I spent the day at a rehabilitation clinic whose patients have paralysed or very weak legs. Two therapists now move a patient's legs by hand through every step. The clinic wants a powered lower-limb exoskeleton that moves the legs, so that one therapist can run a session. With the other clinics on our list that makes about 60 machines a year.

**Who wears it:** people up to 100 kg, 1.60 to 1.90 m tall and up to 420 mm across the hips, in their own indoor shoes. They keep their balance on two forearm crutches, which we supply, and can push with their arms when they rise.

**What it must do:**
- Walk with steps of up to 500 mm, at 1.2 s a step or slower.
- Sit down and rise, with hips and knees bent to 95 degrees. The ankles need 10 degrees toes-up and 20 degrees toes-down.
- Bear 1,000 N on one foot.
- Walk for four hours on one charge.

**Safety:**
- The therapist walks behind and must be able to catch a stumble with a 500 N pull at one hand, and to stop the machine without letting go.
- After a stop the patient must not fold up. A helper must then be able to bend the joints and seat the patient.
- Gaps that close in motion must leave room for a finger, 25 mm to ISO 13854.

**Size and fitting:**
- It passes an 800 mm doorway at its widest setting, with the crutches drawn in.
- It weighs 23 kg without the crutches.
- One therapist refits it between patients, without tools.

It is used indoors on dry, level floors.

We build it ourselves, as a small-series machine shop with a sewing room. At this volume there is no money for moulds or press tools, and fitters assemble each machine by hand.

## Design

**What a step and a chair ask of the joints**

The shortest leg measures 833 mm from hip to floor. Half of a 500 mm step puts it asin(250/833) = 17.5 degrees behind the body, so the hip gets 21 degrees of extension and 108 of flexion. The knee gets 112.

In swing the knee bends about 60 degrees in half of a 1.2 s step. That is 100 deg/s on average and about 157 at the peak of a sine.

A 100 kg patient's leg weighs about 16 kg and loads the hip like 10 kg at the shank cuff. With the longest thigh that is 98 N x 0.617 m x sin 30 = 30 N m for a straight leg raised 30 degrees, plus the machine's own leg. I ask each hip and knee for 50 N m continuously and 100 for seconds.

Rising is harder: 981 N x about 0.25 m over two knees is 123 N m each, before the machine's own weight. The arms must supply the rest.

The ankle gets no motor. A spring lifts the toes: 7.6 N/mm x 20.5 mm = 156 N, and 4.8 N m at 31 mm from the pivot.

**A motor along the thigh, to pass the door**

The obvious drive sits on the joint axis. Gearbox, motor, brake and encoder alone are 111 mm long, about 130 with bearings and walls. Two of them outside a 480 mm opening make 740 mm, and leg tilt takes that past 800. A worm gear would turn the corner and hold the pose, but nobody could then bend the joint by hand.

So motor and planetary gearbox lie along the thigh, and a bevel pair turns the corner inside a box 62 mm wide. The ratio is 66 x 36/12 = 198.
- **Torque:** 0.35 N m x 198 x 0.72 = 50 N m, and twice that at peak.
- **Speed:** 6,500/198 = 32.8 rpm, or 197 deg/s; I rate the joint at 185.
- **Gearbox:** about 17 N m at its output against 20 rated, and 35 at peak against 40.
- **Brake:** 0.6 x 198 = 119 N m, spring-applied, so it holds without power.

The bevel gears are case-hardened 16MnCr5, module 2.5. At peak, 2.5 kN/(12.9 x 2.2 x 0.3) gives roughly 300 MPa at the tooth root.

**A foot that stands inboard of its drive**

Most body weight passes down the patient's own leg, but I size the frame as if it took all 1,000 N. With the shank fully out, the sole's middle lies 133 mm inboard of the drive. When the longest leg also tilts in by 4 degrees, it lies 207 mm inboard of the hip drive. The output bearings stand 47 mm apart, so one at the hip sees 1,000 x 207/47 + 500 = 4.9 kN. The gears' 2.5 kN at peak acts across that and makes it about 5.3, against a static rating of 7.35.

At the ankle the sole hangs 66 mm to one side when the leg is upright. A boss on the upright's eye sets the two bronze bushes 21 mm apart, and the nearer one carries 3.9 kN, or 50 MPa. Without the boss they would be 9 mm apart, and it would carry 7.9 kN.

The same 66 mm turn the foot on its eversion pivot with 66 N m. A cam lever clamps it 36 mm above the pivot. Plain metal faces would hold only 4,000 x 2 x 0.15 x 0.036 = 43 N m; friction shims on both sides of the upright hold 144.

**Lengths set by hand**

Hip to knee is about 0.245 of body height, or 392 to 466 mm; the thigh adjusts from 370 to 490. Two flat 7075 rails are fast to the hip box, and the knee box slides between them. At the shortest setting the boxes stand 2 mm apart.

With the leg tilted in, the sideways moment puts 1,000 x 181/66 + 500 = 3.2 kN on one rail, more than I trust to clamping. A 6 mm ball lock pin through both rails takes it, at 3,200/(6 x 4) = 133 MPa in the hole, in steps of 10 mm. Cam levers only take up the play.

The shank slides 120 mm, from 446 to 566 between knee axis and insole. Counting one friction face, its two cam levers hold 2 x 4,000 x 0.15 = 1.2 kN, too little to trust where a slip would drop the patient. So a second 6 mm ball lock pin crosses strut and slider from front to back, also in steps of 10 mm. It bears on the strut's two cheeks with 1,000/(6 x 5.8) = 29 MPa, and its holes lie at the slider's mid-thickness, where bending is least.

**Leading hip torque into the trunk**

A round pelvis tube would be simple. But two levers of 4 kN, at a friction of 0.15 on two sides, hold only 2.4 kN x 18 mm = 43 N m, and the hip gives 100. A 36 mm square bar carries the torque by its shape.

Each leg also tilts sideways, 4 degrees in and 3 out. Friction shims on both faces of the joint hold 4,000 x 2 x 0.5 x (0.022 + 0.043) = 260 N m, against 1,000 N x 181 mm = 181 N m with the longest leg tilted fully in.

The back plate leads the reaction to the trunk. With both hips at peak, 200 N m across its first row of holes above the frame gives 6 x 200,000/(236 x 4²) = 320 MPa. 6061 would yield, so the plate is 7075, which yields near 500. Fatigue at the holes and beside the window above them must be worked out before release.

**Stopping, catching and letting go**

Two bent 22 x 2.5 mm tubes rise behind the back. A 500 N pull at the grip twists the tube with 60 N m and bends it with 32 at its socket: about 91 MPa. With twist and bending together, the edges of the cross holes inside the socket may see 3 x 74 + 27 = 249, still below the 276 at which 6061-T6 yields.

The stop button sits on top of the right handle. It cuts the relays, gate drivers and brakes together, so the motors go dead and the brakes close. A rescue button on top of the back opens all four brakes while it is held.

The levers' slots in the covers end 25 mm or more beyond the lever at its stop. An apron on the knee lever fills the slot in front. An 8 mm steel pin in a groove stops each driven joint 1 degree past its range; at 41 mm radius it takes 100/0.041 = 2.4 kN.

**What sixty a year allows**

Most loaded pieces are milled, mainly from 7075, with inside corners open to a cutter. Covers and cuff shells are laser-cut and rolled. Shrouds, end caps and the back case have awkward hollows and little load, so they are printed in nylon powder. Pads and straps are cut flat, and most are shaped warm over a form. All four drives share motor, gearing and housings; levers, shrouds, covers, one cheek and one bearing cap differ by joint.

Motors, gearboxes, brakes, encoders, bearings, cam levers, buckles, batteries and crutches are bought.

**Cables that follow the legs**

Each side has one trunk, with 24 A supply wires and the data pair. It leaves the back case, is clipped at the hip corner and loops 445 mm to the hip drive. A second cable crosses the thigh gap with slack for the full adjustment. It enters through slanted recesses, so the boxes can still close up. Split glands let the trunk's tested plugs pass.

**Assembly and service**

Rotor, pinion and output sets are built aside, then laid between the two cheeks and shimmed. Board and front cover follow, and the rear cover goes on once the drive's cables are plugged in. Hip and knee drives join on the rails, then come shank, ankle and foot. The finished legs bolt to the back, and harness and lid go on last. A drive's board is reached by taking off its rear cover.

**Check against the brief**

- **Wearer:** met for hips and legs. 463 mm is clear between the innermost screw heads, against 420, and both leg ranges cover 1.60 to 1.90 m: knee to floor is about 0.285 of height, or 456 to 542 mm, which leaves 24 of the shank's 566 for a shoe's sole. The largest shoes are to be tried on the sole, about 285 mm long; they may need a longer footplate.
- **Step and speed:** met by calculation, 21 degrees against 17.5 and 185 deg/s against 157.
- **Sitting:** met. With the cuffs fully back their shells limit the knee to 105 degrees, still above 95.
- **Ankle:** met, 15 up and 25 down.
- **Rising:** to be tested. The knees alone do not lift 100 kg from a deep bend. With the machine's weight the arms must carry 1,239 - 2 x 100/0.25 = 439 N; if patients can't, the drives need more peak torque.
- **1,000 N on one foot:** to be tested. The shank's cam levers alone would slip at 1.2 kN, so its ball lock pin carries the load, at 29 MPa in the strut.
- **Four hours:** to be tested. 2 x 25.55 x 5.7 = 291 Wh lasts 4.2 h at an assumed mean of 70 W, with nothing spare for ageing, so the packs must grow unless the measured mean is well below that. At full voltage the four brakes take 4 x 7 = 28 W, and stronger ones more. So the driver boards must halve a brake's voltage once it is open, which leaves a quarter of that but isn't in the model yet; the stronger brakes must be chosen to stay open at it.
- **500 N catch:** met by calculation for the handle; the harness that passes the pull to the patient is to be tested.
- **Stop and release:** partly missed. The brakes hold the knees in standing and walking: one leg, bent 4 degrees, needs 1,239 N x 0.017 m = 21 N m of 119. The hips' load under a leaning trunk is not worked out yet. Only the right handle has a stop button; the left needs one too, with a new place for its step button and both stops wired in series. With both packs flat, the brakes stay shut, so the rescue button needs its own reserve battery, whose place and charging circuit are still to be worked out. It also frees every joint at once; shorting the motors must slow the patient's descent, to be tested. The force that bends a freed joint by hand, back through 198:1, must be measured too; if it is too much for a helper, the gearing needs less friction. A stop in a deep bend fails: patient and machine, 126.3 kg, put up to 1,239 N x 0.25 m/2 = 155 N m on each knee, against the brake's 119. The drives need a brake safely above 155/198 = 0.78 N m and a gearbox with a peak rating safely above 155/3 = 52.
- **Finger gaps:** met at the drives' slots; missed at the ankle, where the stop screw closes on its pad in front and the spring's wing comes within 10 mm of the fork behind, and between the cuffs behind a fully bent knee. The ankle needs a guard in front and behind that leaves the eversion lever free, and an earlier knee stop, still above 95 degrees, with shorter shells must leave 25 mm.
- **Doorway:** met, 662 mm over the cam levers and about 720 with both legs tilted out, as drawn. The stronger drives may need bigger boxes: about 80 mm is left across the door, and 392 - 370 = 22 mm along the thigh for the two of them.
- **Mass:** missed. I estimate 26.3 kg against 23, with most of the excess in the drives, and their stronger parts add more. Will the clinic accept that?
- **No tools:** partly missed. Lengths, width, tilt, foot eversion and cuff depth are set by hand, but the ankle's stop and spring and the cuffs' sideways places need tools. Hand knobs must set the ankle's stop and spring. Behind the legs, knobs would be sat on and fill the finger gap, so the cuffs need flat latches. At the narrowest width the thigh shells must go to their outer place, and the legs may not tilt inward.

**What to do next**

1. Work out the back plate's fatigue and the hips' load under a leaning trunk, then draw the changes to drives, stop, release and finger gaps. The model below is not released without these.
2. Draw the missing tool-free adjusters before delivery. The model has none of the changes in steps 1 and 2 yet.
3. Put the mass to the clinic.
4. Run the open tests on the changed machine before any patient wears it.

design.py (build123d, millimetres) builds the pieces and their assembly, and ends with product, the parts list, where each made piece names the folder of its shop programs. Its other words: bodies: what moves as one, the first standing still; joins: how the copies of a body hold; joints: a tree, each at 0 in the pose drawn; stops: copies that meet at the end of a range; couples: gears, screws, belts and cables; springs: their two ends; order: each copy with the way it comes from, and how far; show: about six seconds of the product at work; beside: lies by the product; slings: cloth or cord fast to two bodies; carries: the load of its use; yearly: how many are made in a year; spec: the ratings, loads, sizes and flows of such a product; drives: what moves each axis; tools: tool points with their payload; balances: it walks, flies, swims or balances; harnesses: wires and cables with their ends, holds and runs, cut to length. Part 1 of 4:

FILE: design.py
"""Lower-limb rehabilitation exoskeleton: four like drives in the thighs, sprung ankles, a back unit, a harness and two crutches."""
import math
from collections import defaultdict, namedtuple

from build123d import *


# ---------------------------------------------------------------- Axes and stance (+1 is the wearer's left, -1 her right)
LEFT, RIGHT = 1, -1
SIDES = {LEFT: "left", RIGHT: "right"}
HIP_HALF, HIP_HALF_RANGE = 266, (215, 275)  # 360 to 480 between the thigh rails
THIGH, THIGH_RANGE = 450, (370, 490)
SHANK, SHANK_TRAVEL = 350, (0, 120)  # 446 to 566 from knee axis to insole
ANKLE_INSET, EVERSION_DROP = 54, 82
TILT_RANGE, HIP_RANGE, KNEE_RANGE, ANKLE_RANGE, EVERSION_RANGE = (-3, 4), (-21, 108), (-2, 112), (-15, 25), (0, 5)
Stance = namedtuple("Stance", "tilt hip knee ankle eversion")
STANCE = {LEFT: Stance(3.5, 3, 3, 0, 5), RIGHT: Stance(0.5, 15, 13, -1, 3)}
PELVIS_ROLL = 3
X, Y, Z = Vector(1, 0, 0), Vector(0, 1, 0), Vector(0, 0, 1)


def sin(angle):
    return math.sin(math.radians(angle))


def cos(angle):
    return math.cos(math.radians(angle))


def tan(angle):
    return math.tan(math.radians(angle))


def seat(x, y, z, out, along=None):
    """The place of a hole's mouth or a screw's head; its z points out of the work."""
    return Plane((x, y, z), x_dir=along, z_dir=out).location


def circle_of(count, d, z, out, first=45):
    return [seat(d / 2 * cos(a), d / 2 * sin(a), z, out) for a in (first + 360 * k / count for k in range(count))]


def sunk(seats, depth):
    return [place * Pos(0, 0, -depth) for place in seats]


PITCH = {3: 0.5, 4: 0.7, 5: 0.8, 6: 1.0, 8: 1.25, 10: 1.5, 20: 1.5}
CLEAR = {3: 3.4, 4: 4.5, 5: 5.5, 6: 6.6, 8: 9.0}
TAPPING_PILOT, LEAD_IN, STUD_SLOT = 2.3, 0.5, 6.4

# ---------------------------------------------------------------- Drive: x is the joint's axis, z runs along the box, -y is the front
BOX_HALF, BOX_INNER, BOSS_X, BOX_R, BOX_LENGTH = 31, 27, 22, 48.5, 184
PLATE_END, BEAM_HALF, BEAM_END, PLATE_POCKET, SEAT_X, SEAT_RIM = BOX_LENGTH - 2, 36, 71, 2.3, 20, 29.8
COVER_T, COVER_R, COVER_SLOT, LID_END = 1.5, BOX_R, 28, 158
SKIN = COVER_R + COVER_T
RAIL_W, RAIL_T, RAIL_SPAN, RAIL_STUDS = 64, 4, (108, 389), (120, 170)
RAIL_FACE = BOX_HALF + RAIL_T
GUIDE_W, GUIDE_TOP = 3.5, RAIL_FACE + 0.2
INDEX_SPOT, INDEX_D, PIN_OUT, TICK_PITCH = (-24, 108), 6.1, 80, 10
# Bevel pair 12:36 behind a 66:1 planetary gearbox, 198:1 in all
MODULE, PINION_TEETH, WHEEL_TEETH, SHIFT, BACKLASH, PRESSURE = 2.5, 12, 36, 0.3, 0.24, 20
GEARBOX_RATIO = 66
CONE = MODULE / 2 * math.hypot(PINION_TEETH, WHEEL_TEETH)
OUTPUT_BEARING, PINION_BEARING, ROTOR_BEARING = (30, 55, 9), (20, 37, 13), (6, 13, 5)
OUTPUT_SEAT, PINION_SEAT, ROTOR_SEAT = 55.02, 37.01, 13.02  # the outer rings slide in; those that locate get a removable retaining compound
DOWEL_SEAT, DOWEL_HOLE, PIN_SEAT = 4.98, 5.01, 5.98
JOURNAL_X = 19
MESH_SHIM = 0.5  # shim rings behind the wheel, the pinion's bearing and the caps are picked to set contact, backlash and 0.05 of end play
CAP_D, CAP_T, CAP_CIRCLE, CAP_BOSS, HUB_RISE = 70, 2.5, 62.5, 5, 7
TIE_D, TIE_HALF, TIE_THREAD = 10, BOX_HALF - CAP_BOSS, 15
TIE_POST = [(TIE_D / 2 - LEAD_IN, -TIE_HALF), (TIE_D / 2, LEAD_IN - TIE_HALF), (TIE_D / 2, TIE_HALF - LEAD_IN), (TIE_D / 2 - LEAD_IN, TIE_HALF)]
WEB, WEB_BACK, WHEEL_CIRCLE = 14, JOURNAL_X - MESH_SHIM, 45
WHEEL_RIM = [(32.5, 9.7), (33.1, 9.7), (45.5, 13.3), (45.5, 20.5), (45, 21)]
WHEEL_BACK = [(33, 21), (30.5, WEB_BACK)]
WHEEL_BORE = [(32.5, 9.7), (32.5, WEB - 0.6), (31.9, WEB), (15.51, WEB), (15.01, WEB + LEAD_IN), (15.01, WEB_BACK)]
PINION_BLANK = [(13.15, 32), (18.1, 44), (11.75, 46.1), (11.75, 48), (10.006, 48), (10.006, 64), (9.5, 64.5)]
PINION_BORE, KEY_W, KEY_TOP = 12, 4, 7.8  # DIN 6885 key 4 x 4
KEY_RELIEF = (46, 48)  # the keyway runs out in this groove, behind the teeth
CIRCLIP_Z, CIRCLIP_D, CIRCLIP_W = 61, 19, 1.3  # DIN 471, shaft 20
LEVER_HALF, LEVER_DEPTH, LEVER_HUB, LEVER_RELIEF = 13, 16, 27.5, 7.5
Lap = namedtuple("Lap", "half front rear start end screws")  # a lever's tongue, and where the piece on it starts
HIP_LAP, KNEE_LAP = Lap(LEVER_HALF, 2, 18, 69, 113, (80, 102)), Lap(12, -8, 10, 60, 104, (71, 93))
APRON_R, APRON_ANGLES = (47.8, 43.5), (62, 141)
OUTPUT_SHAFT = [(14.5, -28), (15.006, -27.5), (15.006, LEVER_HALF), (16.5, LEVER_HALF), (16.5, JOURNAL_X), (15.006, JOURNAL_X), (15.006, 27.5), (14.5, 28)]  # journals k5
OUTPUT_BORE, HUB_BORE = 26, 29.95
STOP_R, STOP_PIN, OVERTRAVEL = 41, 8, 1
HIP_PIN_LEAD = 20  # the hip's stop pin stands so many degrees behind the lever's line
CARRIER_Z, GEARBOX_Z, MOTOR_Z, SHIELD_Z, BRAKE_Z, ENCODER_Z = 48, 68, 126, 154, 160, 174
MOTOR_FLOOR, STATOR_D, STACK, BRAKE_D = 134, 50, (138, 148), 48
ROTOR_BEARINGS_Z, WAVE_GAP = (MOTOR_FLOOR - ROTOR_BEARING[2], 152.5), 0.6
ROTOR_SHAFT = [(2.1, 111), (2.5, 111.4), (2.5, 127.5), (3.005, 128), (3.005, MOTOR_FLOOR), (4, MOTOR_FLOOR), (4, 136.5), (11, 136.5), (11, STACK[0]), (10, STACK[0]), (10, 147.5), (9.5, STACK[1]),
               (4, STACK[1]), (4, ROTOR_BEARINGS_Z[1]), (3.005, ROTOR_BEARINGS_Z[1]), (3.005, 158.5), (2.5, 159), (2.5, 174.6), (2.1, 175)]  # journals m5
BRAKE_HUB, HUB_SPAN = 12, (161, 167)
BULKHEAD_Y, CARRIER_REAR, SPINE_W, SPINE_Y, SPINE_SPAN = 28, 29.5, 10, -40.5, (2.5, 150)
DRIVER_Y, DRIVER_Z, DRIVER_SIZE, BOARD_T = 32, 97, (50, 84), 1.6
DRIVER_PLACE = seat(0, DRIVER_Y, DRIVER_Z, Y, X)
DRIVER_HOLES = [(-18, 32.5), (18, 32.5), (0, -38)]
LEAD_NOTCH = (-18, -8)
SHAFT_FLAT, SHAFT_FLATS = 2, ((111, 120), (HUB_SPAN[0], 175))  # for the sun gear and the brake's hub
RETAINER_T = 1
SHROUD_T, SHROUD_X, SHROUD_R = 1.2, -8, COVER_R - 0.2
HIP_FRONT_END, HIP_REAR_END, KNEE_REAR_END = 1, 46.7, 59  # here the slots end, 25 or more beyond the lever at its stop (ISO 13854, fingers)
RECESS_X, RECESS_CORNER, THIGH_CABLE_D, BUSHING_HOLE = 13, 25, 7.4, 13
GLAND_HOLE, GLAND_GRIP = 32.3, 34
GLAND_FOOT = [(15, -4.5), (16.6, -COVER_T), (16, -COVER_T), (16, 0), (19, 0), (19, 3), (15, 5)]

WHEEL_SCREWS = circle_of(6, WHEEL_CIRCLE, WEB_BACK, Z, 30)
WHEEL_DOWELS = circle_of(2, WHEEL_CIRCLE, WEB, -Z, 0)
WHEEL_PLACE = Rot(0, -90, 0)
GEARBOX_FRONT, GEARBOX_REAR = circle_of(4, 46, CARRIER_Z, -Z), circle_of(4, 31, MOTOR_FLOOR, Z)  # flanges of a 42 mm gearbox
SHIELD_SCREWS = [seat(x, y, BRAKE_Z, Z) for x in (-22, 22) for y in (-23, 23)]
BRAKE_SCREWS = circle_of(2, 42, BRAKE_Z, Z, 90)
HUB_SCREW = seat(BRAKE_HUB / 2, 0, sum(HUB_SPAN) / 2, X)
SPINE_SCREWS = [seat(0, SPINE_Y, z, -Y) for z in (64, 144)]
COVER_ROW = [seat(0, -COVER_R, 7 + 25 * k, -Y) for k in range(6)]
COVER_PAIR = [seat(x, -COVER_R, 178, -Y) for x in (-16, 16)]
REAR_SCREWS = [seat(x, COVER_R, z, Y) for x in (-26.5, 26.5) for z in (40, 152)]
HEAD_SCREWS = [seat(BOSS_X, y, 35, -X) for y in (-10, 10)]
DRIVER_SCREWS = [DRIVER_PLACE * Pos(x, y) for x, y in DRIVER_HOLES]
TRUNK_GLAND = seat(0, SKIN, 72, Y, X)
THIGH_BUSHING = seat(RECESS_X, SKIN - 11, BOX_LENGTH - RECESS_CORNER + 11, Y + Z, X)
CARRIER_SPOTS = [(s * y, z) for s in SIDES for y, z in ((24, 52), (21.5, 64))]
MOTOR_SPOTS, DOWEL_SPOTS, END_CAP_SPOTS, SHROUD_SPOTS = [(-8, 130), (8, 130)], [(-31.5, 58)], [(-41, 174)], [(-42, 42), (42, 52)]
BRACKET_SPOTS, SEAT_SPOTS, OUTER_BOSS = [(38, 134), (38, 176), (-38, 155)], [(38, 106)], 11.8
CAP_SCREWS = circle_of(3, CAP_CIRCLE, 0, Z, 0)


def lap_seats(lap, y):
    return [seat(0, y, -r, -Y) for r in lap.screws]


def on_plate(side, spots, x=BOX_HALF):
    return [seat(side * x, y, z, X * side, -Z) for y, z in spots]


# ---------------------------------------------------------------- Shank, ankle and foot, drawn for the left leg
STRUT_HALF, STRUT_W, STRUT_SLANT, STRUT_KINK, STRUT_RUN, STRUT_BULGE, SOCKET_HALF = 16, 23, 6, 140, 196, 21, 18.5
SLANT = Pos(-LEVER_HALF, 0, -STRUT_KINK) * Rot(0, STRUT_SLANT, 0)
SLIDER_W, SLIDER_T, CHANNEL_DEPTH, SLIDER_TOP = 26, 16, 14.5, 3
NUT_PITCH, NUT_T = 28, 6
SHANK_STUDS = (132, 132 + NUT_PITCH)
SHANK_PIN_SPOT, SHANK_PIN_GRIP, SHANK_PIN_OUT = (CHANNEL_DEPTH - SLIDER_T / 2, 143), 35, 45  # at the slider's mid-thickness, between the studs and between two ticks
TICKS = 21
ANKLE = Pos(-ANKLE_INSET, 0, -SHANK)
FORK_HALF, FORK_GAP, FORK_FRONT, FORK_REAR, FORK_TOP, FORK_ROOF, FORK_BOTTOM = 15.5, 17, 40, 44, 38, 14, -14
UPRIGHT_T, UPRIGHT_W, WING = 14, 28, 31
EYE_BOSS_D, EYE_BOSS = 22, 12  # on the outer side of the upright's eye: it sets the bushes apart against the overhung sole
BUSH_SEATS = {side: [seat(s * (UPRIGHT_T / 2 + EYE_BOSS * (s == side)), 0, 0, X * s) for s in SIDES] for side in SIDES}
PIN_D, FORK_BORE, PIN_LENGTH, PIN_PLAY = 10, 10.01, 30, 0.1
ANKLE_PIN_LENGTH = PIN_LENGTH + EYE_BOSS
PIVOT_PIN, ANKLE_PIN = ([(4.48, -length), (4.98, LEAD_IN - length), (4.98, 0), (7.5, 0), (7.5, 2), (7, 2.5)] for length in (PIN_LENGTH, ANKLE_PIN_LENGTH))
BUSH, BUSH_BORE, BUSH_SEAT = [(6.2, -6.5), (6.52, -6), (6.52, 0), (9, 0), (9, 1.4)], 10.05, 13
SPRING = dict(wire=2.3, outer=17, active_coils=11.5, free_length=73.5, fitted_length=53)  # 160 N, 5 N m, set by the plug: lifts sole, shoe and foot against the calf
SPRING_FLOOR, PLUG_D, PLUG_LENGTH, PLUG_THREAD, PLUG_SEAT = -21, 20, 8, 10, ANKLE * Pos(0, WING, FORK_TOP)
STOP_SCREW, BALL_FLAT = 42, 1.8  # long enough to set the toes-up limit from 15 degrees down to 0
PAD_TILT, PAD_HEAD = -ANKLE_RANGE[0] / 2, 3  # the screw's flat-faced ball swivels this far each way to lie on the hardened pad
PAD_SEAT = Rot(PAD_TILT, 0, 0) * Pos(0, -WING, -PAD_HEAD)
EVERSION_ARM, EVERSION_HOLE, LUG_T, LUG_FLARE = 36, 6.1, 6, 4
SOLE_INSET, SOLE_DROP, TREAD_T, FOOTPLATE_T, TONGUE_T, TONGUE_END = 66, 31, 4, 6, 7, -8
SOLE_HALF, HEEL_HALF, HEEL_Y, BALL_Y, TOE_LENGTH, TOE_SPRING, TOE_R = 61, 50, 75, -145, 52, 12, 80
SOLE_HOLES, SOLE_HOLE_D = [(x, y) for x in (-23, 0, 23) for y in (-128, -104, 36)] + [(x, y) for x in (-12, 12) for y in (-82, 56)], 18  # for lightness
SOLE_SCREWS = [(x, y) for x in (0, 32) for y in (-13, 13)]

# ---------------------------------------------------------------- Pelvis and back: the origin lies midway between the hips
ARM_RISE, ARM_HALF, BLOCK_HALF, BLOCK_DEPTH, BLOCK_END = 45, 17, 23, 18, 132
BAR, BAR_Y, BAR_Z, BAR_WEB = 36, 170, 138, 8
TILT_INSET, TILT_STUDS, LINK_REACH, TILT_TONGUE, TONGUE_NOSE = 36, (22, 43), 52, 14, 12
SHIM_D, SHIM_T, FORK_PLAY = 16, 0.2, 0.03  # friction shims on both faces of the tongue: at 4 kN a lever the tilt holds 260 N m
SHIM_BED = TILT_TONGUE / 2 + FORK_PLAY - SHIM_T
EVERSION_BED = UPRIGHT_W / 2 + 0.02 - SHIM_T  # the foot's eversion clamp has the same shims: at 4 kN it holds 144 N m
TILT_X, LINK_SINK = HIP_HALF - TILT_INSET, 21.5
BAR_LENGTH = HIP_HALF_RANGE[0] - TILT_INSET - 2
ARM_SCREWS, ARM_DOWELS = [(x, z) for x in (-9, 9) for z in (-9, 9)], [(-11.5, 0), (11.5, 0), (0, -12.5), (0, 12.5)]
ARM_DOWEL_HOLE = 6.01
CLIP_SEAT, CLIP_REACH, TRUNK_D = seat(-32.5, -BAR / 2, 0, -Y, X), 11.5, 9.6
BACK_HALF, BACK_Y, BACK_T, BACK_TOP, BACK_R = 122, 149.5, 4, 455, 35
BELT_LEVELS, BELT_W, EAR_SLOT, EAR_END = (70, 160), 38, (124, 130), 137
TAPE, TAPE_X, TAPE_T, FRONT_TAPE_T = (118, 32, 1), 62, 0.5, 2.4  # the bars slide on tape, but for the face that is clamped
CHANNEL_HALF = BAR / 2 + TAPE_T + 0.05
FRAME_REAR, FRAME_Z, WIDTH_STUDS = 194, (110, 205), (80, 80 + NUT_PITCH)
FRAME_SCREWS = [seat(s * x, BACK_Y, z, -Y) for s in SIDES for x, z in ((40, 114.7), (112, 114.7), (112, 165), (84, 165))]
HANDLE_D, HANDLE_WALL, HANDLE_START, HANDLE_Z, HANDLE_LEAN = 22, 2.5, 80, 187, 8
HANDLE_RUN, HANDLE_R, HANDLE_BEND, HANDLE_RISE, HANDLE_SCREWS, HANDLE_SEAT = 47, 55, 86, 146, (11, 31), 17
HANDLE_END = Pos(HANDLE_RUN, 0, HANDLE_R) * Rot(0, -HANDLE_BEND, 0) * Pos(HANDLE_RISE, 0, -HANDLE_R) * Rot(0, 90, 0)
GRIP_D, GRIP_LENGTH, POD_SOCKET, POD_TOP, POD_SCREW = 30, 115, 20, 34, 10
CASE_WALL, CASE_FLOOR, CASE_RIM, LID_DEPTH = 2.5, BACK_Y + 2, 203, 12
CASE_SCREWS = [seat(s * 106, CASE_FLOOR, z, Y) for s in SIDES for z in (238, 400)]
BATTEN, BATTEN_X, BATTEN_Z, BATTEN_PITCH = (14, 210, 6, 5), 106, 322, 194
HARNESS_SCREWS = [seat(s * BATTEN_X, BACK_Y, BATTEN_Z + end * BATTEN_PITCH / 2, Y) for s in SIDES for end in SIDES]
LID_SCREWS = [seat(s * x, CASE_RIM, z, Y) for s in SIDES for x, z in ((115, 212), (107, 440))]
PACK, PACK_X, PACK_Z, PACK_PAD = (70, 38, 130), 57, 279, 3
CLAMP_SCREWS = [seat(0, CASE_FLOOR + PACK[1] + PACK_PAD, PACK_Z + z, Y) for z in (-18, 18)]
MAIN_SIZE, MAIN_PLACE = (190, 84), seat(0, CASE_FLOOR + 6, 402, Y, X)
MAIN_HOLES = [(x, y) for x in (-90, -30, 30, 90) for y in (-37, 37)]
MAIN_SCREWS = [MAIN_PLACE * Pos(x, y) for x, y in MAIN_HOLES]
LAMPS, LAMP_PITCH, LAMP_SPOT = 5, 6, (-58, -34)
LAMP_SEAT = MAIN_PLACE * Pos(*LAMP_SPOT, CASE_RIM + LID_DEPTH - MAIN_PLACE.position.Y)
CASE_GLAND = {s: seat(s * BACK_HALF, 171, 270, X * s, Z) for s in SIDES}
PANEL_SEAT = {s: seat(s * BACK_HALF, 189, 385, X * s, Z) for s in SIDES}
RESCUE_SEAT = seat(32, 189, BACK_TOP, Z, X)
RISER = {s: seat(s * 10, BAR_Y, FRAME_Z[1], Z) for s in SIDES}

# ---------------------------------------------------------------- Bent strips: covers, shells, pads and straps
# path: the middle of the thickness in the xy plane, as straight lengths and (radius, angle) turns to the left; a third number slants a fold
# width: along z, or (from, to) at the start and after each item of the path; holes: (run along the path, z, diameter)
Band = namedtuple("Band", "t start heading path width holes", defaults=[()])


def slant_of(item):
    return item[2] if isinstance(item, tuple) and len(item) > 2 else 0


def length_of(item):
    return item[0] * math.radians(abs(item[1])) / cos(slant_of(item)) if isinstance(item, tuple) else item


def edges_of(band):
    return band.width if isinstance(band.width, list) else [(-band.width / 2, band.width / 2)] * (len(band.path) + 1)


def station(band, run):
    """The place on a band after this run: x along it, y to its left."""
    place = Pos(*band.start) * Rot(0, 0, band.heading)
    for item in band.path:
        step = min(run, length_of(item))
        if isinstance(item, tuple):
            radius, slant = math.copysign(item[0], item[1]), slant_of(item)
            place *= Rot(0, slant, 0) * Pos(0, radius, step * sin(slant)) * Rot(0, 0, math.degrees(step * cos(slant) / radius)) * Pos(0, -radius) * Rot(0, -slant, 0)
        else:
            place *= Pos(step, 0)
        run -= step
    return place


def both_ways(t, spot, heading, behind, ahead, width):
    """A band through this spot; behind and ahead are its two paths away from there."""
    start = station(Band(t, spot, heading + 180, behind, 0), math.inf).position
    turned_by = sum(item[1] for item in behind if isinstance(item, tuple))
    return Band(t, (start.X, start.Y), heading + turned_by, [(item[0], -item[1]) if isinstance(item, tuple) else item for item in behind[::-1]] + ahead, width)


def hoop(outer, t, first, last, width, holes=()):
    r = outer - t / 2
    return Band(t, (r * cos(first), r * sin(first)), first + 90, [(r, last - first)], width, [(r * math.radians(a - first), z, d) for a, z, d in holes])


def edging(width, height, radius, foot, depth):
    """Webbing round the edge of a cushion, to these outer sizes; its ends meet below."""
    corner, half, up = (radius - WEBBING_T / 2, 90), width / 2 - radius, height - 2 * radius
    return Band(WEBBING_T, (0.5, foot + WEBBING_T / 2), 0, [half - 0.5, corner, up, corner, 2 * half, corner, up, corner, half - 0.5], depth)


def cover(face, top, seats, gland=()):
    """A drive cover on the front (-1) or rear (+1) face; its x is the drive's z."""
    r = COVER_R + COVER_T / 2
    holes = [(top - p.position.Z, -p.position.X, d) for group, d in ((seats, CLEAR[3]), (gland, GLAND_HOLE)) for p in group]
    return Band(COVER_T, (top, face * r), 180, [top, (r, face * 89.7)], 2 * BOX_HALF, holes)


COVER_PLACE = Rot(0, -90, 0)
HIP_FRONT, KNEE_FRONT = cover(-1, BOX_LENGTH, COVER_ROW + COVER_PAIR), cover(-1, BOX_LENGTH, COVER_ROW[:5] + COVER_PAIR)
HIP_REAR, KNEE_REAR = cover(1, LID_END, REAR_SCREWS, [TRUNK_GLAND]), cover(1, LID_END, REAR_SCREWS)
SLOT_FROM = {"hip front": BOX_LENGTH - HIP_FRONT_END, "knee front": 241, "hip rear": LID_END - HIP_REAR_END, "knee rear": LID_END - KNEE_REAR_END}  # run at which the lever's slot opens

# Each cuff slides fore and aft under a cam lever, and its shell has three places sideways on its arm. The depth of the back is set by its pad
Cuff = namedtuple("Cuff", "radius inset level arm_level height strap_z buckle")
THIGH_CUFF, SHANK_CUFF = Cuff(89, 134, sum(RAIL_STUDS) / 2, BRACKET_SPOTS[2][1], 124, 33, 308), Cuff(76, 113, -124, -127, 140, 41, 268)
CUFF_TRAVEL, CUFF_STUD_Y, BRACKET_T = (-20, 10), 81, 7
CUFF_ARM_H, CUFF_ARM_T, SHELL_PITCH = 24, 12, 10
T_NUT, T_SLOT = 13, 8  # DIN 508, M6
BUCKLE_BOSS = 6
SHELL_T, PAD_T, PAD_W, LADDER_T, LADDER_W, WEBBING_T = 2.5, 5, 60, 1.5, 22, 1.5
CUFF_CORNER, SHELL_SHIFT = 14, PAD_T / 2  # the back of a cuff is two quarter circles with a flat between them
SHELL_FLAT, SHELL_FROM, SCOOP = 2 * (CUFF_CORNER - SHELL_SHIFT), 38, (50, 55)
RIVET_ANGLE, RIVET_PITCH, STRAP_GRIP, WASHER = 45, 11, 9, (9, 4.3, 0.8)


def scooped(c, inside, t, margin, first, lead):
    """The back of a cuff, this far inside the shell's outer face; it is cut back on the knee's side so that the knee can fold."""
    r, half = c.radius - CUFF_CORNER - inside - t / 2, c.height / 2 + margin
    side = [(r, 90 - SCOOP[1]), (r, SCOOP[1] - SCOOP[0]), (r, SCOOP[0] - first), lead]
    lows = [c.strap_z + 16 + margin] * 3 + [14 + margin] * 2
    edges = [tuple(sorted(math.copysign(1, c.level) * z for z in (-low, half))) for low in lows + lows[::-1]]
    behind = [(item[0], -item[1]) for item in side[:3]] + [lead]
    return both_ways(t, (SHELL_FLAT / 2, r + CUFF_CORNER), 180, behind, [SHELL_FLAT] + side, edges)


def cuff_shell(c):
    band = scooped(c, 0, SHELL_T, -4, SHELL_FROM + 3, 3)
    total, rivet = sum(map(length_of, band.path)), band.path[0] + length_of((band.path[1][0], RIVET_ANGLE - SHELL_FROM - 3))
    screws = [((total + s * SHELL_PITCH) / 2, c.arm_level - c.level, CLEAR[5]) for s in SIDES]
    return band._replace(holes=screws + [(run, z + s * RIVET_PITCH / 2, 4.2) for run in (rivet, total - rivet) for z in (-c.strap_z, c.strap_z) for s in SIDES])


def cuff_liner(c):
    return scooped(c, SHELL_T, PAD_T, 0, 0, CUFF_CORNER)


def cuff_strap(c, t=PAD_T, outside=0, width=PAD_W, last=351):
    """From its rivets on the shell's inner end round the front of the limb."""
    r, end = c.radius - CUFF_CORNER + outside + t / 2, 13
    band = both_ways(t, (PAD_T - CUFF_CORNER - r, 0), 270, [CUFF_CORNER, (r, -RIVET_ANGLE - math.degrees(end / r))], [(r + CUFF_CORNER - PAD_T, last - 180)], width)
    buckle = [(length_of(band.path[0]) + CUFF_CORNER + length_of((band.path[2][0], c.buckle - 180)), 0, BUCKLE_BOSS)] * (last > c.buckle)
    return band._replace(holes=[(end, s * RIVET_PITCH / 2, 4.2) for s in SIDES] + buckle)


def cuff_webbing(c):
    return cuff_strap(c, WEBBING_T, PAD_T, BELT_W, c.buckle - 44)


def cuff_ladder(c):
    band, corner, end = hoop(c.radius + LADDER_T, LADDER_T, c.buckle - 42, 360, LADDER_W), c.radius - CUFF_CORNER + LADDER_T / 2, 8
    path = band.path + [CUFF_CORNER, (corner, RIVET_ANGLE + math.degrees(end / corner))]
    return band._replace(path=path, holes=[(sum(map(length_of, path)) - end, s * RIVET_PITCH / 2, 4.2) for s in SIDES])


STRAP_KEEPER = hoop(THIGH_CUFF.radius + 2 * WEBBING_T, WEBBING_T, THIGH_CUFF.buckle - 48, THIGH_CUFF.buckle - 38, PAD_W)
SHIN_PAD = hoop(SHANK_CUFF.radius - PAD_T, PAD_T, 235, 350, 130)
FOOT_STRAP_T, CROWN_R, CROWN, ARCH_R, STRAP_TAB = PAD_T, 76, 56, 31, 15


def foot_arch(rise, width):
    """An arch over the shoe, with a tab turned in on the footplate at each side."""
    t, foot, crown, side = FOOT_STRAP_T, 7.5, CROWN_R - FOOT_STRAP_T / 2, 90 - CROWN / 2
    half = crown * sin(CROWN / 2) + (t + 1) * sin(side) + ARCH_R * (1 - cos(side))
    flank = [STRAP_TAB, (foot, 90), rise, (ARCH_R, side), t + 1]
    path = flank + [(crown, CROWN)] + flank[::-1]
    total = sum(map(length_of, path))
    return Band(t, (half - foot - STRAP_TAB, t / 2), 0, path, width, [(7, 0, CLEAR[4]), (total / 2, 0, BUCKLE_BOSS), (total - 7, 0, CLEAR[4])])


def parted(arch):
    """An arch opens: the tab on the inner side carries the ladder, the strap from the outer side the buckle."""
    return arch._replace(path=arch.path[:5], holes=arch.holes[:1]), arch._replace(path=arch.path[:5] + [(arch.path[5][0], CROWN - 4)], holes=arch.holes[:2])


def foot_ladder(sewn=50):
    crown, radius = hoop(CROWN_R + LADDER_T, LADDER_T, 90 - CROWN / 2, 100, LADDER_W), ARCH_R + (FOOT_STRAP_T + LADDER_T) / 2
    root = station(crown._replace(heading=crown.heading + 180, path=[FOOT_STRAP_T + 1, (radius, -sewn)]), math.inf).position
    return Band(LADDER_T, (root.X, root.Y), crown.heading - sewn, [(radius, sewn), FOOT_STRAP_T + 1, *crown.path, 40, (70, 35)], LADDER_W)


TOE_ARCH, INSTEP_ARCH, TOE_STRAP_Y, INSTEP_STRAP_Y = foot_arch(9, 42), foot_arch(33, 48), -122, -58
(TOE_TAB, TOE_STRAP), (INSTEP_TAB, INSTEP_STRAP) = parted(TOE_ARCH), parted(INSTEP_ARCH)
HEEL_HALF_SPAN = station(INSTEP_STRAP, 30).position.X
HEEL_STRAP = Band(FOOT_STRAP_T, (HEEL_HALF_SPAN, INSTEP_STRAP_Y + INSTEP_STRAP.width / 2), 94, [62, ((HEEL_HALF_SPAN - 62 * sin(4)) / cos(4), 172), 62], 28)

WAIST_HALF, BELLY_Y, BACK_PAD_T = 183, -135, 16
SPINE_PAD_Y = BACK_Y - BACK_T - BACK_PAD_T - 2 * WEBBING_T
BELLY_PAD, BELLY_PANEL, BELLY_Z, PANEL_T, BINDING_W = (236, 212, 48), (140, 200, 5), 106, 3, 8
LOOP_LEVELS, CORSET_Z, CORSET_H = (62, 110, 158), 150, 210
FLANK_R, LOIN_R, WING_WRAP = 65, 105, 80
FLANK_RUN = SPINE_PAD_Y - LOIN_R - BELLY_Y - FLANK_R
_wing = [(FLANK_R - PAD_T / 2, WING_WRAP), FLANK_RUN, (LOIN_R - PAD_T / 2, 90)]
CORSET = Band(PAD_T, (WAIST_HALF - FLANK_R + _wing[0][0] * cos(WING_WRAP), BELLY_Y + FLANK_R - _wing[0][0] * sin(WING_WRAP)), 90 - WING_WRAP,
              _wing + [2 * (WAIST_HALF - LOIN_R)] + _wing[::-1], [(-CORSET_H / 2, CORSET_H / 2 - drop) for drop in (45, 0, 0, 0, 0, 0, 0, 45)])
# A strap runs under its buckle, round the bar and back beneath the lip that locks it; its tail is pulled to shorten it
BUCKLE_LENGTH, BUCKLE_BARS, BAR_D, STRAP_W = 44, (-20, 16), 3, 25
FOLD_R = (BAR_D + WEBBING_T) / 2 + 0.1
LAYER = WEBBING_T + 0.1


def eye(radius, run, hand):
    """A strap's end, turned round a bar and box-stitched to itself."""
    return [(radius, hand * 180), run, (FOLD_R, hand * 30), (2 * radius - LAYER - 2 * FOLD_R * (1 - cos(30))) / sin(30), (FOLD_R, -hand * 30), 25]


def belt(tail):
    """From its stitched eye in an ear of the back plate round the corset to the buckle."""
    leave, loin, ear = 22.5, LOIN_R + WEBBING_T / 2, (BACK_T + WEBBING_T) / 2 + 0.1
    free = (BACK_Y - BACK_T / 2 + ear - SPINE_PAD_Y + LOIN_R - loin * sin(leave) - FOLD_R * (1 - sin(leave))) / cos(leave)
    lap = WAIST_HALF - LOIN_R + (loin - FOLD_R) * cos(leave) - free * sin(leave) - EAR_SLOT[1]
    behind = [BELT_REACH, (FLANK_R + WEBBING_T / 2, 90), FLANK_RUN, (loin, leave), free, (FOLD_R, 90 - leave), lap, (ear, 180),
              lap + (2 * ear * sin(leave) - LAYER) / cos(leave), (FOLD_R, leave - 90), 35]
    return both_ways(WEBBING_T, (BELT_X + BUCKLE_BARS[1], BELLY_Y - WEBBING_T / 2), 180, behind, [(FOLD_R, 180), BELT_REACH] + tail, BELT_W)


BELT_X = (BELLY_PANEL[0] + BUCKLE_LENGTH) / 2
BELT_REACH, TAIL_R = WAIST_HALF - FLANK_R - BELT_X - BUCKLE_BARS[1], FLANK_R + WEBBING_T / 2 + 2 * FOLD_R
BELT, LONG_BELT = belt([(TAIL_R, 90)]), belt([(TAIL_R, 15), 16, (FOLD_R, -180, 36), 240])
LONG_BELT = LONG_BELT._replace(width=[(-BELT_W / 2, BELT_W / 2)] * len(LONG_BELT.path) + [(-STRAP_W / 2, STRAP_W / 2)])
_loop = [(3, -35), 3, (3, 35), 20, (3, 35), 3, (3, -35), 6]
LOOP_ROW = Band(WEBBING_T, (0, -WEBBING_T / 2), 0, [6] + _loop * 3, 28)
SHOULDER_SLOPE, SHOULDER_T, SHOULDER_R, CHEST_Y, CHEST_STRAP_Z, CHEST_HALF = 8, PAD_T, 70, -130, 332, 145
SHOULDER_TOP, CHEST_BUCKLE_X = (103, 484), 34
SHOULDER_STRAP = Band(SHOULDER_T, (SPINE_PAD_Y - SHOULDER_T / 2, -SHOULDER_R - 50), 90,
                      [50, (SHOULDER_R, 90), SPINE_PAD_Y - CHEST_Y - SHOULDER_T - SHOULDER_R - 135, (135, 90), 60],
                      [(-52, 4), (-52, 8), (-35, 33), (-32, 36), (16, 82), (54, 92)])
SHOULDER_BUCKLES = {LEFT: (22, 266.5, 0), RIGHT: (32, 251.5, -4)}  # angle round the flank, height, lean
SHOULDER_WEBBING = both_ways(WEBBING_T, (BUCKLE_BARS[1], WEBBING_T / 2), 180, [55], [(FOLD_R, -180), 12, (20, 5), 35, (20, -5), 320], STRAP_W)
CHEST_STRAPS = {s: Band(WEBBING_T, (s * CHEST_HALF, CHEST_Y - WEBBING_T / 2), 90 + 90 * s, [CHEST_HALF - s * (CHEST_BUCKLE_X - bar)] + end, STRAP_W) for s, bar, end in
                ((LEFT, BUCKLE_BARS[0], eye(FOLD_R, 4, 1)), (RIGHT, BUCKLE_BARS[1], [(FOLD_R, -180), 95, (FOLD_R, 180, -51), 30, (20, -5), 100, (20, 5), 115]))}
SEAT_DROOP, SEAT_R, SEAT_W, SEAT_EYE, SEAT_LOOP_RUN = 5, 45, 90, 3.3, 16
ANCHOR_T, ANCHOR_SLOT, ANCHOR_END, SEAT_BUSH = 3, (17, 23), 30, 5.2
SEAT_LOOP = both_ways(WEBBING_T, (0, -SEAT_EYE), 0, [(SEAT_EYE + LAYER / 2, -180), SEAT_LOOP_RUN - 4], [SEAT_LOOP_RUN, (SEAT_EYE, 180), SEAT_LOOP_RUN - 4], BELT_W)

# ---------------------------------------------------------------- Crutch: the origin is its tip, the grip points to -y
TIP_H, COLLAR_Z, SOCKET_Z, CRUTCH_GRIP_Z, CRUTCH_GRIP, CRUTCH_CUFF_Z, CRUTCH_RAKE = 58, 305, 795, 888, 122, 1045, 12
CRUTCH_STANCE = {LEFT: ((461, -460), 18, -8.6, -8), RIGHT: ((-558, -280), 16, 11.6, -18)}  # tip, lean back, lean aside, turn


# ================================================================ Features that many pieces share
CUT = Mode.SUBTRACT
DOWN, UP = (Align.CENTER, Align.CENTER, Align.MAX), (Align.CENTER, Align.CENTER, Align.MIN)


def across(y):
    """The xz plane at y; it is extruded toward -y."""
    return Plane.XZ.offset(-y)


def outline(*corners, mode=Mode.ADD):
    """A polygon in the open sketch; a corner's third number is its radius."""
    with BuildSketch(mode=Mode.PRIVATE) as shape:
        points = [c[:2] for c in corners]
        turning = sum(a[0] * b[1] - a[1] * b[0] for a, b in zip(points, points[1:] + points[:1]))
        Polygon(*points[::1 if turning > 0 else -1], align=None)
        for x, y, radius in (c for c in corners if len(c) > 2):
            fillet(shape.vertices().sort_by_distance((x, y, 0))[0], radius)
    add(shape.sketch, mode=mode)


def window(x0, x1, y0, y1, radius=0, mode=Mode.ADD):
    with Locations(((x0 + x1) / 2, (y0 + y1) / 2)):
        if radius:
            RectangleRounded(abs(x1 - x0), abs(y1 - y0), radius, mode=mode)
        else:
            Rectangle(abs(x1 - x0), abs(y1 - y0), mode=mode)


def cutter_corners(plan, radius):
    """Rounds the inside corners of the open sketch."""
    def covered(corner):
        return sum(face.is_inside(Vector(corner) + Vector(cos(a), sin(a)) * 0.05) for a in range(1, 360, 10) for face in plan.faces())

    fillet([corner for corner in plan.vertices() if covered(corner) > 19], radius)


def block(x0, x1, y0, y1, z0, z1, mode=Mode.ADD):
    with Locations(((x0 + x1) / 2, (y0 + y1) / 2, (z0 + z1) / 2)):
        Box(abs(x1 - x0), abs(y1 - y0), abs(z1 - z0), mode=mode)


def disc(d, z0, z1, mode=Mode.ADD):
    with Locations((0, 0, z0)):
        Cylinder(d / 2, z1 - z0, align=UP, mode=mode)


def turned(profile, bore=0, mode=Mode.ADD):
    """Revolves (radius, z) corners about z, closed along the bore; bore None."""
    ends = [] if bore is None else [(bore / 2, profile[-1][1]), (bore / 2, profile[0][1])]
    with BuildSketch(Plane.XZ, mode=Mode.PRIVATE) as section:
        outline(*profile, *ends)
    revolve(section.sketch, Axis.Z, mode=mode)


def drill(seats, d, depth):
    with Locations(*seats):
        Cylinder(d / 2, depth, align=DOWN, mode=CUT)


def countersink(seats, d, mouth):
    with Locations(*seats):
        Cone(d / 2, mouth / 2, (mouth - d) / 2, align=DOWN, mode=CUT)


def bore(seats, d, depth):
    drill(seats, d, depth)
    countersink(seats, d, d + 2 * LEAD_IN)


def tap(seats, size, depth):
    """A blind thread, with its core hole three pitches deeper."""
    drill(seats, size, depth)
    drill(seats, size - PITCH[size], depth + 3 * PITCH[size])


def flush_holes(seats, size, depth):
    """For ISO 10642 heads."""
    drill(seats, CLEAR[size], depth)
    countersink(seats, CLEAR[size], 2.24 * size)


def stud_slot(first, last, rotation=0, mode=Mode.ADD):
    """A slot on a sketch axis, whose ends stop an M6 stud at first and at last."""
    with Locations(Rot(0, 0, rotation) * Pos((first + last) / 2, 0)):
        SlotOverall(abs(last - first) + 6, STUD_SLOT, mode=mode)


def arc_slot(radius, first, last, width, pin=None, mode=Mode.ADD):
    """A curved slot about the sketch's origin, whose ends stop a pin at the angles first and last."""
    play = math.degrees((width - (pin or width)) / 2 / radius)
    points = [(radius * cos(a), radius * sin(a)) for a in (first + play, (first + last) / 2, last - play)]
    SlotArc(Edge.make_three_point_arc(*points), width, mode=mode)


def bent(band, slot_from=None):
    """A strip of one thickness, bent along its path, with its holes and the slot for a lever."""
    runs = [sum(map(length_of, band.path[:k])) for k in range(len(band.path) + 1)]
    slants = [slant_of(before) + slant_of(after) for before, after in zip([0] + band.path, band.path + [0])]

    def point(run, side, z=0, slant=0):
        return (station(band, run) * Pos(z * tan(slant), side * band.t / 2, z)).position

    def edge_view(start, swell=1):
        with BuildSketch(mode=Mode.PRIVATE) as view:
            with BuildLine():
                for item, a, b in zip(band.path, runs, runs[1:]):
                    for side in (-swell, swell) if b > start else ():
                        a = max(a, start)
                        if isinstance(item, tuple):
                            ThreePointArc(point(a, side), point((a + b) / 2, side), point(b, side))
                        else:
                            Line(point(a, side), point(b, side))
                for run in (start, runs[-1]):
                    Line(point(run, -swell), point(run, swell))
            make_face()
        return view.sketch

    with BuildPart() as strip:
        if isinstance(band.width, list) or any(slants):
            marks = [(run, *edges, slant) for run, edges, slant in zip(runs, edges_of(band), slants)]
            for item, first, last in zip(band.path, marks, marks[1:]):
                steps, sections = 8 if isinstance(item, tuple) else 1, []
                for k in range(steps + 1):
                    run, low, high, slant = (u + (v - u) * k / steps for u, v in zip(first, last))
                    sections.append(Face(Wire.make_polygon([point(run, side, z, slant) for side, z in ((-1, low), (1, low), (1, high), (-1, high))])))
                loft(sections)
        else:
            extrude(edge_view(0), band.width / 2, both=True)
        if slot_from:
            extrude(edge_view(slot_from, 2), COVER_SLOT / 2, both=True, mode=CUT)
        for run, z, d in band.holes:
            drill([station(band, run) * seat(0, band.t, z, Y)], d, 2 * band.t)
    return strip.part


def panel(width, height, radius, t):
    with BuildPart() as flat:
        with BuildSketch():
            RectangleRounded(width, height, radius)
        extrude(amount=t)
    return flat.part


def round_piece(profile, hole=0):
    with BuildPart() as piece:
        turned(profile, hole)
    return piece.part


def tube(outside, inside, z0, z1):
    return round_piece([(outside / 2, z0), (outside / 2, z1)], inside)


def bare_board(size, holes):
    with BuildPart() as board:
        with BuildSketch():
            Rectangle(*size)
            with Locations(*holes):
                Circle(1.6, mode=CUT)
        extrude(amount=BOARD_T)
    return board.part


# ================================================================ Drive: made pieces
def side_plate(side, swing=None):
    """A cheek of the drive box. With swing, the stop pin's travel, it has the groove for that pin."""
    inside = Plane.YZ.offset(side * BOX_INNER)
    with BuildPart() as plate:
        with BuildSketch(inside):
            Circle(BOX_R)
            window(-BOX_R, BOX_R, 0, PLATE_END)
        extrude(amount=side * (BOX_HALF - BOX_INNER))
        with BuildSketch(inside):  # pockets between ribs
            for s in SIDES:
                window(s * 5, s * 45, BEAM_END + 2, 101, 6.5)
                window(s * 10, s * 31, 138, 178, 6.5)
            window(-45, -16, 117, 146, 6.5)
            window(16, 31, 114, 150, 6.5)
            if not swing:
                arc_slot(BEAM_HALF + 5, 180, 360, 8.5)
        extrude(amount=side * PLATE_POCKET, mode=CUT)
        with BuildSketch(inside) as beam:  # a beam 9 thick from the carrier round the bearing takes the wheel's thrust; bosses for the studs and the cover
            Circle(BEAM_HALF)
            outline((-BEAM_HALF, 0), (BEAM_HALF, 0), (BEAM_HALF, CARRIER_Z), (DRIVER_Y - 0.5, CARRIER_Z + 5), (DRIVER_Y - 0.5, BEAM_END), (-BEAM_HALF, BEAM_END))
            window(-7, 7, RAIL_STUDS[0] - 7, MOTOR_Z - 0.5, 3)
            for screw in REAR_SCREWS[:2]:
                window(BEAM_HALF if screw.position.Z < GEARBOX_Z else 40, BOX_R, screw.position.Z - 4.5, screw.position.Z + 4.5)
            if swing:
                with BuildSketch(mode=Mode.PRIVATE) as rim:
                    outline((0, 0), *[(100 * sin(a), -100 * cos(a)) for a in (swing[0] - 22, sum(swing) / 2, swing[1] + 22)])
                    Circle(BOX_R, mode=Mode.INTERSECT)
                add(rim.sketch)
                window(0, BOX_R, 0, REAR_SCREWS[0].position.Z)
            cutter_corners(beam, 3.2)
        extrude(amount=side * (BOSS_X - BOX_INNER))
        with BuildSketch(inside):
            Circle(SEAT_RIM)
        extrude(amount=side * (SEAT_X - BOX_INNER))
        with BuildSketch(inside), Locations((0, RAIL_STUDS[1])):
            Circle(7)
        extrude(amount=side * (BRAKE_D / 2 + 0.5 - BOX_INNER))
        with BuildSketch(Plane.YZ.offset(side * BOX_HALF)) as guides:  # guides of the thigh rail, with bosses for the cuff's bracket and the seat strap
            for s in SIDES:
                window(s * (RAIL_W / 2 + 0.1), s * (RAIL_W / 2 + GUIDE_W), SEAT_SPOTS[0][1], BRACKET_SPOTS[1][1])
            with Locations(*BRACKET_SPOTS, *SEAT_SPOTS):
                Circle(OUTER_BOSS / 2)
            cutter_corners(guides, 1.6)
        extrude(amount=side * (GUIDE_TOP - BOX_HALF))
        with BuildSketch(Plane.YZ.offset(side * BOSS_X)):  # the encoder's lead passes under the carrier
            window(-16, 16, 41 if swing else CARRIER_Z + 4, 90, 6.5)
        extrude(amount=side * (BOX_INNER - BOSS_X), mode=CUT)
        if swing:
            with BuildSketch(Plane.YZ.offset(BOSS_X)):  # two-sided stop
                arc_slot(STOP_R, swing[0] - OVERTRAVEL - 90, swing[1] + OVERTRAVEL - 90, STOP_PIN + 1, STOP_PIN)
            extrude(amount=6, mode=CUT)
            tap(HEAD_SCREWS, 3, 5)
        axis = on_plate(side, [(0, 0)])
        drill(axis, CAP_D + 0.2, CAP_T)
        bore(on_plate(-side, [(0, 0)], -SEAT_X), OUTPUT_SEAT, 11)
        drill([axis[0] * screw for screw in CAP_SCREWS], 3, 9)
        flush_holes(on_plate(side, CARRIER_SPOTS), 5, 9)
        flush_holes(on_plate(side, MOTOR_SPOTS), 4, 4)
        drill(on_plate(side, DOWEL_SPOTS), DOWEL_HOLE, 9)
        drill(on_plate(side, END_CAP_SPOTS + SHROUD_SPOTS * (not swing)), CLEAR[3], 9)
        drill(on_plate(side, [INDEX_SPOT]), INDEX_D, 4)
        drill(on_plate(side, BRACKET_SPOTS, GUIDE_TOP), 5, GUIDE_TOP - BOX_INNER)
        drill(on_plate(side, SEAT_SPOTS, GUIDE_TOP), 6, GUIDE_TOP - BOX_INNER)
        drill(on_plate(side, [(0, z) for z in RAIL_STUDS]), 6, 9)
        tap([screw for screw in REAR_SCREWS if screw.position.X * side > 0], 3, 5.5)
    return plate.part


def make_wheel_plate():
    return side_plate(-1)


def make_hip_plate():
    return side_plate(1, [ARM_RISE + HIP_PIN_LEAD - end for end in HIP_RANGE[::-1]])


def make_knee_plate():
    return side_plate(1, KNEE_RANGE)


def bearing_cap(rise):
    with BuildPart() as cap:
        turned([(CAP_D / 2 - LEAD_IN, -CAP_T), (CAP_D / 2, LEAD_IN - CAP_T), (CAP_D / 2, 0)])
        disc(50, -CAP_T, 0.5 - CAP_T, CUT)  # only the outer ring is pressed
        disc(16, -CAP_BOSS, 0)
        if rise:
            turned([(13, 0), (13, rise - 1), (12, rise)])
        flush_holes(CAP_SCREWS, 3, CAP_T)
        flush_holes([Pos(0, 0, rise)], 5, CAP_BOSS + rise)
    return cap.part


def make_bearing_cap():
    return bearing_cap(0)


def make_hip_cap():
    return bearing_cap(HUB_RISE)


def make_tie_post():  # stands still in the hollow output shaft and ties the two cheeks
    with BuildPart() as post:
        turned(TIE_POST)
        tap([seat(0, 0, s * TIE_HALF, Z * s) for s in SIDES], 5, TIE_THREAD)
    return post.part


def spine_post(half, face):
    """Corners of a bulkhead's front, with the post that carries the cover spine."""
    corners = [(half, -face, 1), (SPINE_W / 2, -face, 4.2), (SPINE_W / 2, SPINE_Y)]
    return corners + [(-c[0], *c[1:]) for c in corners[::-1]]


def make_pinion_carrier():
    with BuildPart() as carrier:
        with BuildSketch(Plane.XY.offset(CARRIER_Z)):
            outline(*spine_post(BOSS_X, BEAM_HALF), (-BOSS_X, DRIVER_Y), (BOSS_X, DRIVER_Y))
        extrude(amount=GEARBOX_Z - CARRIER_Z)
        block(-BOSS_X, BOSS_X, CARRIER_REAR, DRIVER_Y, CARRIER_Z, DRIVER_Z - DRIVER_SIZE[1] / 2, CUT)
        with BuildSketch(Plane.XY.offset(GEARBOX_Z)):  # pockets; the floor keeps the grease in
            window(-9, 9, 21.5, DRIVER_Y + 10, 4.2)
            window(-9, 9, -31, -21.5, 4.2)
        extrude(amount=CARRIER_Z + 3 - GEARBOX_Z, mode=CUT)
        bore([seat(0, 0, CARRIER_Z, -Z)], PINION_SEAT, PINION_BEARING[2] + MESH_SHIM)
        disc(32, CARRIER_Z, GEARBOX_Z - 2.5, CUT)  # room for the circlip
        bore([seat(0, 0, GEARBOX_Z, Z)], 28, 6)
        drill(GEARBOX_FRONT, CLEAR[4], 20)
        tap(SPINE_SCREWS[:1], 3, 7)
        tap(DRIVER_SCREWS[:2], 3, 5.2)
        for side in SIDES:
            tap(on_plate(side, CARRIER_SPOTS, BOSS_X), 5, 9)
            bore(on_plate(side, DOWEL_SPOTS, BOSS_X), DOWEL_SEAT, 8)
    return carrier.part


def make_bearing_retainer():
    with BuildPart() as retainer:
        with BuildSketch(Plane.XY.offset(CARRIER_Z)):
            RectangleRounded(42, 41, 4)
            Circle(16.5, mode=CUT)
        extrude(amount=-RETAINER_T)
        drill(sunk(GEARBOX_FRONT, -RETAINER_T), CLEAR[4], RETAINER_T)
    return retainer.part


def make_motor_housing():
    with BuildPart() as housing:
        with BuildSketch(Plane.XY.offset(MOTOR_Z)):
            outline(*spine_post(BOX_INNER, BULKHEAD_Y), (-BOX_INNER, DRIVER_Y), (BOX_INNER, DRIVER_Y))
            for s in SIDES:
                window(s * 3, s * 40, BULKHEAD_Y, BULKHEAD_Y + 20, 6.5, CUT)
        extrude(amount=SHIELD_Z - MOTOR_Z)
        with BuildSketch(Plane.XY.offset(MOTOR_Z)), PolarLocations(BULKHEAD_Y + 10, 4, 45):  # the corners are cut away below the shield's threads
            Rectangle(20, 26)
        extrude(amount=SHIELD_Z - 10 - MOTOR_Z, mode=CUT)
        bore([seat(0, 0, SHIELD_Z, Z)], STATOR_D, SHIELD_Z - STACK[0])
        disc(STATOR_D - 3, MOTOR_FLOOR, STACK[0], CUT)
        block(*LEAD_NOTCH, -BULKHEAD_Y - 5, 0, STACK[1], SHIELD_Z, CUT)
        bore([seat(0, 0, MOTOR_FLOOR, Z)], ROTOR_SEAT, ROTOR_BEARING[2])
        disc(11, MOTOR_Z, MOTOR_FLOOR, CUT)
        bore([seat(0, 0, MOTOR_Z, -Z)], 22, 1.5)
        drill(GEARBOX_REAR, CLEAR[3], 8)
        drill(GEARBOX_REAR, 6.5, 3.2)
        tap(sunk(SHIELD_SCREWS, BRAKE_Z - SHIELD_Z), 3, 7)
        tap(SPINE_SCREWS[1:], 3, 7)
        tap(DRIVER_SCREWS[2:], 3, 5.5)
        for side in SIDES:
            tap(on_plate(side, MOTOR_SPOTS, BOX_INNER), 4, 9.2)
    return housing.part

def make_end_shield():
    spigot = STATOR_D / 2 - 0.02
    with BuildPart() as shield:
        with BuildSketch(Plane.XY.offset(SHIELD_Z)):
            RectangleRounded(2 * BOX_INNER - 1, 2 * BULKHEAD_Y - 1, 4)
        extrude(amount=BRAKE_Z - SHIELD_Z)
        turned([(spigot - LEAD_IN, SHIELD_Z - 2), (spigot, SHIELD_Z - 2 + LEAD_IN), (spigot, SHIELD_Z)])
        with BuildSketch(Plane.XY.offset(BRAKE_Z)):
            for first in (-50, 130):
                arc_slot(16, first, first + 100, 12.5)
        extrude(amount=SHIELD_Z - BRAKE_Z, mode=CUT)
        bore([seat(0, 0, SHIELD_Z - 2, -Z)], ROTOR_SEAT, ROTOR_BEARINGS_Z[1] + ROTOR_BEARING[2] + WAVE_GAP - SHIELD_Z + 2)
        disc(10, SHIELD_Z, BRAKE_Z, CUT)
        drill(SHIELD_SCREWS, CLEAR[3], 6)
        drill(BRAKE_SCREWS, 3, 8)
    return shield.part


def make_cover_spine():
    with BuildPart() as spine:
        block(-SPINE_W / 2, SPINE_W / 2, -COVER_R, -APRON_R[1] - 0.5, *SPINE_SPAN)
        for screw, before in zip(SPINE_SCREWS, (19, 6)):
            block(-SPINE_W / 2, SPINE_W / 2, -COVER_R, SPINE_Y, screw.position.Z - before, screw.position.Z + 6)
        drill(COVER_ROW, 3, 8)
        drill(sunk(SPINE_SCREWS, -8), CLEAR[3], 8)
        drill(sunk(SPINE_SCREWS, -8), 6.5, 4)
    return spine.part


def cone_angle(teeth):
    return math.degrees(math.asin(teeth * MODULE / 2 / CONE))


def flank(teeth, shift, count=6):
    """One side of a tooth gap from root to tip, as (across, up) on the plane square to the pitch line at its outer end: the involute of the back cone."""
    angle = cone_angle(teeth)
    pitch = CONE * tan(angle)
    base, root, tip = pitch * cos(PRESSURE), pitch - (1.25 - shift) * MODULE, pitch + (1.25 + shift) * MODULE
    gap = math.pi * MODULE / 2 - 2 * shift * MODULE * tan(PRESSURE) + BACKLASH / 2
    low, points = max(base, root), []

    def involute(radius):
        roll = math.acos(min(base / radius, 1))
        return math.tan(roll) - roll

    for radius in [root] * (root < base) + [low + (tip - low) * k / (count - 1) for k in range(count)]:
        turn = (gap / 2 / pitch + involute(radius) - involute(pitch)) / cos(angle)
        spot = Vector(radius * cos(angle) * math.cos(turn), radius * cos(angle) * math.sin(turn), CONE / cos(angle) - radius * sin(angle)).rotate(Axis.Y, -angle)
        points.append((spot.Y * CONE / spot.Z, spot.X * CONE / spot.Z))
    return points


def cut_teeth(teeth, shift, first):
    """Straight bevel teeth that run to the origin."""
    ray, sections = Vector(sin(cone_angle(teeth)), 0, cos(cone_angle(teeth))), []
    for share in (0.62, 1.12):
        with BuildSketch(Plane(ray * CONE * share, x_dir=Y, z_dir=-ray), mode=Mode.PRIVATE) as section:
            with BuildLine():
                right, left = ([(s * share * u, share * v) for u, v in flank(teeth, shift)] for s in SIDES)
                for side in (right, left):
                    Spline(*side[-6:])
                Polyline(*right[-6::-1], *left[:-5])
                Line(right[-1], left[-1])
            make_face()
        sections.append(section.sketch.face())
    with PolarLocations(0, teeth, first):
        add(Solid.make_loft([face.outer_wire() for face in sections], ruled=True), mode=CUT)


# Wheel and pinion are lapped together after hardening and stay a pair; the lapping has no step here
def make_bevel_wheel():
    with BuildPart() as wheel:
        turned(WHEEL_RIM + WHEEL_BACK + WHEEL_BORE[:0:-1], None)
        cut_teeth(WHEEL_TEETH, -SHIFT, 0)
        flush_holes(WHEEL_SCREWS, 5, WEB_BACK - WEB)
        bore(WHEEL_DOWELS, 5, WEB_BACK - WEB)
    return wheel.part


def make_bevel_pinion():  # the head is solid under its teeth
    r = PINION_BORE / 2
    with BuildPart() as pinion:
        turned(PINION_BLANK + [(r, PINION_BLANK[-1][1]), (r, KEY_RELIEF[0] - 1), (0, KEY_RELIEF[0] - 1 - r * tan(20)), (0, PINION_BLANK[0][1])], None)
        disc(2 * KEY_TOP + 0.6, *KEY_RELIEF, CUT)
        turned([(11, CIRCLIP_Z), (11, CIRCLIP_Z + CIRCLIP_W)], CIRCLIP_D, CUT)
        block(0, KEY_TOP, -KEY_W / 2, KEY_W / 2, KEY_RELIEF[1], PINION_BLANK[-1][1], CUT)
        cut_teeth(PINION_TEETH, SHIFT, 180 / PINION_TEETH)
    return pinion.part


def stop_seat(lead, x):
    return Rot(lead, 0, 0) * seat(x, 0, -STOP_R, X)


def output_lever(side_view, lap, pin_lead, relief):
    with BuildPart() as lever:
        extrude(Plane.YZ * side_view, LEVER_HALF, both=True)
        with BuildSketch(Plane.YZ.offset(-LEVER_HALF)):  # room for the wheel in its shroud
            Circle(relief)
        extrude(amount=LEVER_HALF - LEVER_RELIEF, mode=CUT)
        with BuildSketch(Plane.YZ):
            Circle(LEVER_HUB)
        extrude(amount=-WEB)
        for s in SIDES if lap.half < LEVER_HALF else ():
            block(s * lap.half, s * LEVER_HALF, -LEVER_HUB, LEVER_HUB, -lap.end, 1 - lap.start, CUT)
        bore([seat(LEVER_HALF, 0, 0, X)], HUB_BORE, LEVER_HALF + WEB)
        tap(sunk([WHEEL_PLACE * screw for screw in WHEEL_SCREWS], WEB_BACK - WEB), 5, 13)
        bore([WHEEL_PLACE * dowel * Rot(180, 0, 0) for dowel in WHEEL_DOWELS], DOWEL_SEAT, 12)
        bore([stop_seat(pin_lead, LEVER_HALF)], STOP_PIN - 0.02, 14.5)
        drill(lap_seats(lap, lap.front), 8, lap.rear - lap.front)
    return lever.part


def make_hip_lever():  # it is set back, so that a finger has room before it when the hip is fully bent
    lap = HIP_LAP
    with BuildSketch() as side_view:
        Circle(LEVER_HUB)
        outline((lap.front, 0), (lap.front, -lap.end, 1), (lap.rear, -lap.end, 4), (lap.rear, -lap.start, 20), (LEVER_HUB, -SKIN, 20), (LEVER_HUB, 0))
        fillet(side_view.vertices().sort_by_distance((lap.front, -LEVER_HUB, 0))[0], 8)
    return output_lever(side_view.sketch, lap, HIP_PIN_LEAD, BOX_R + 0.5)
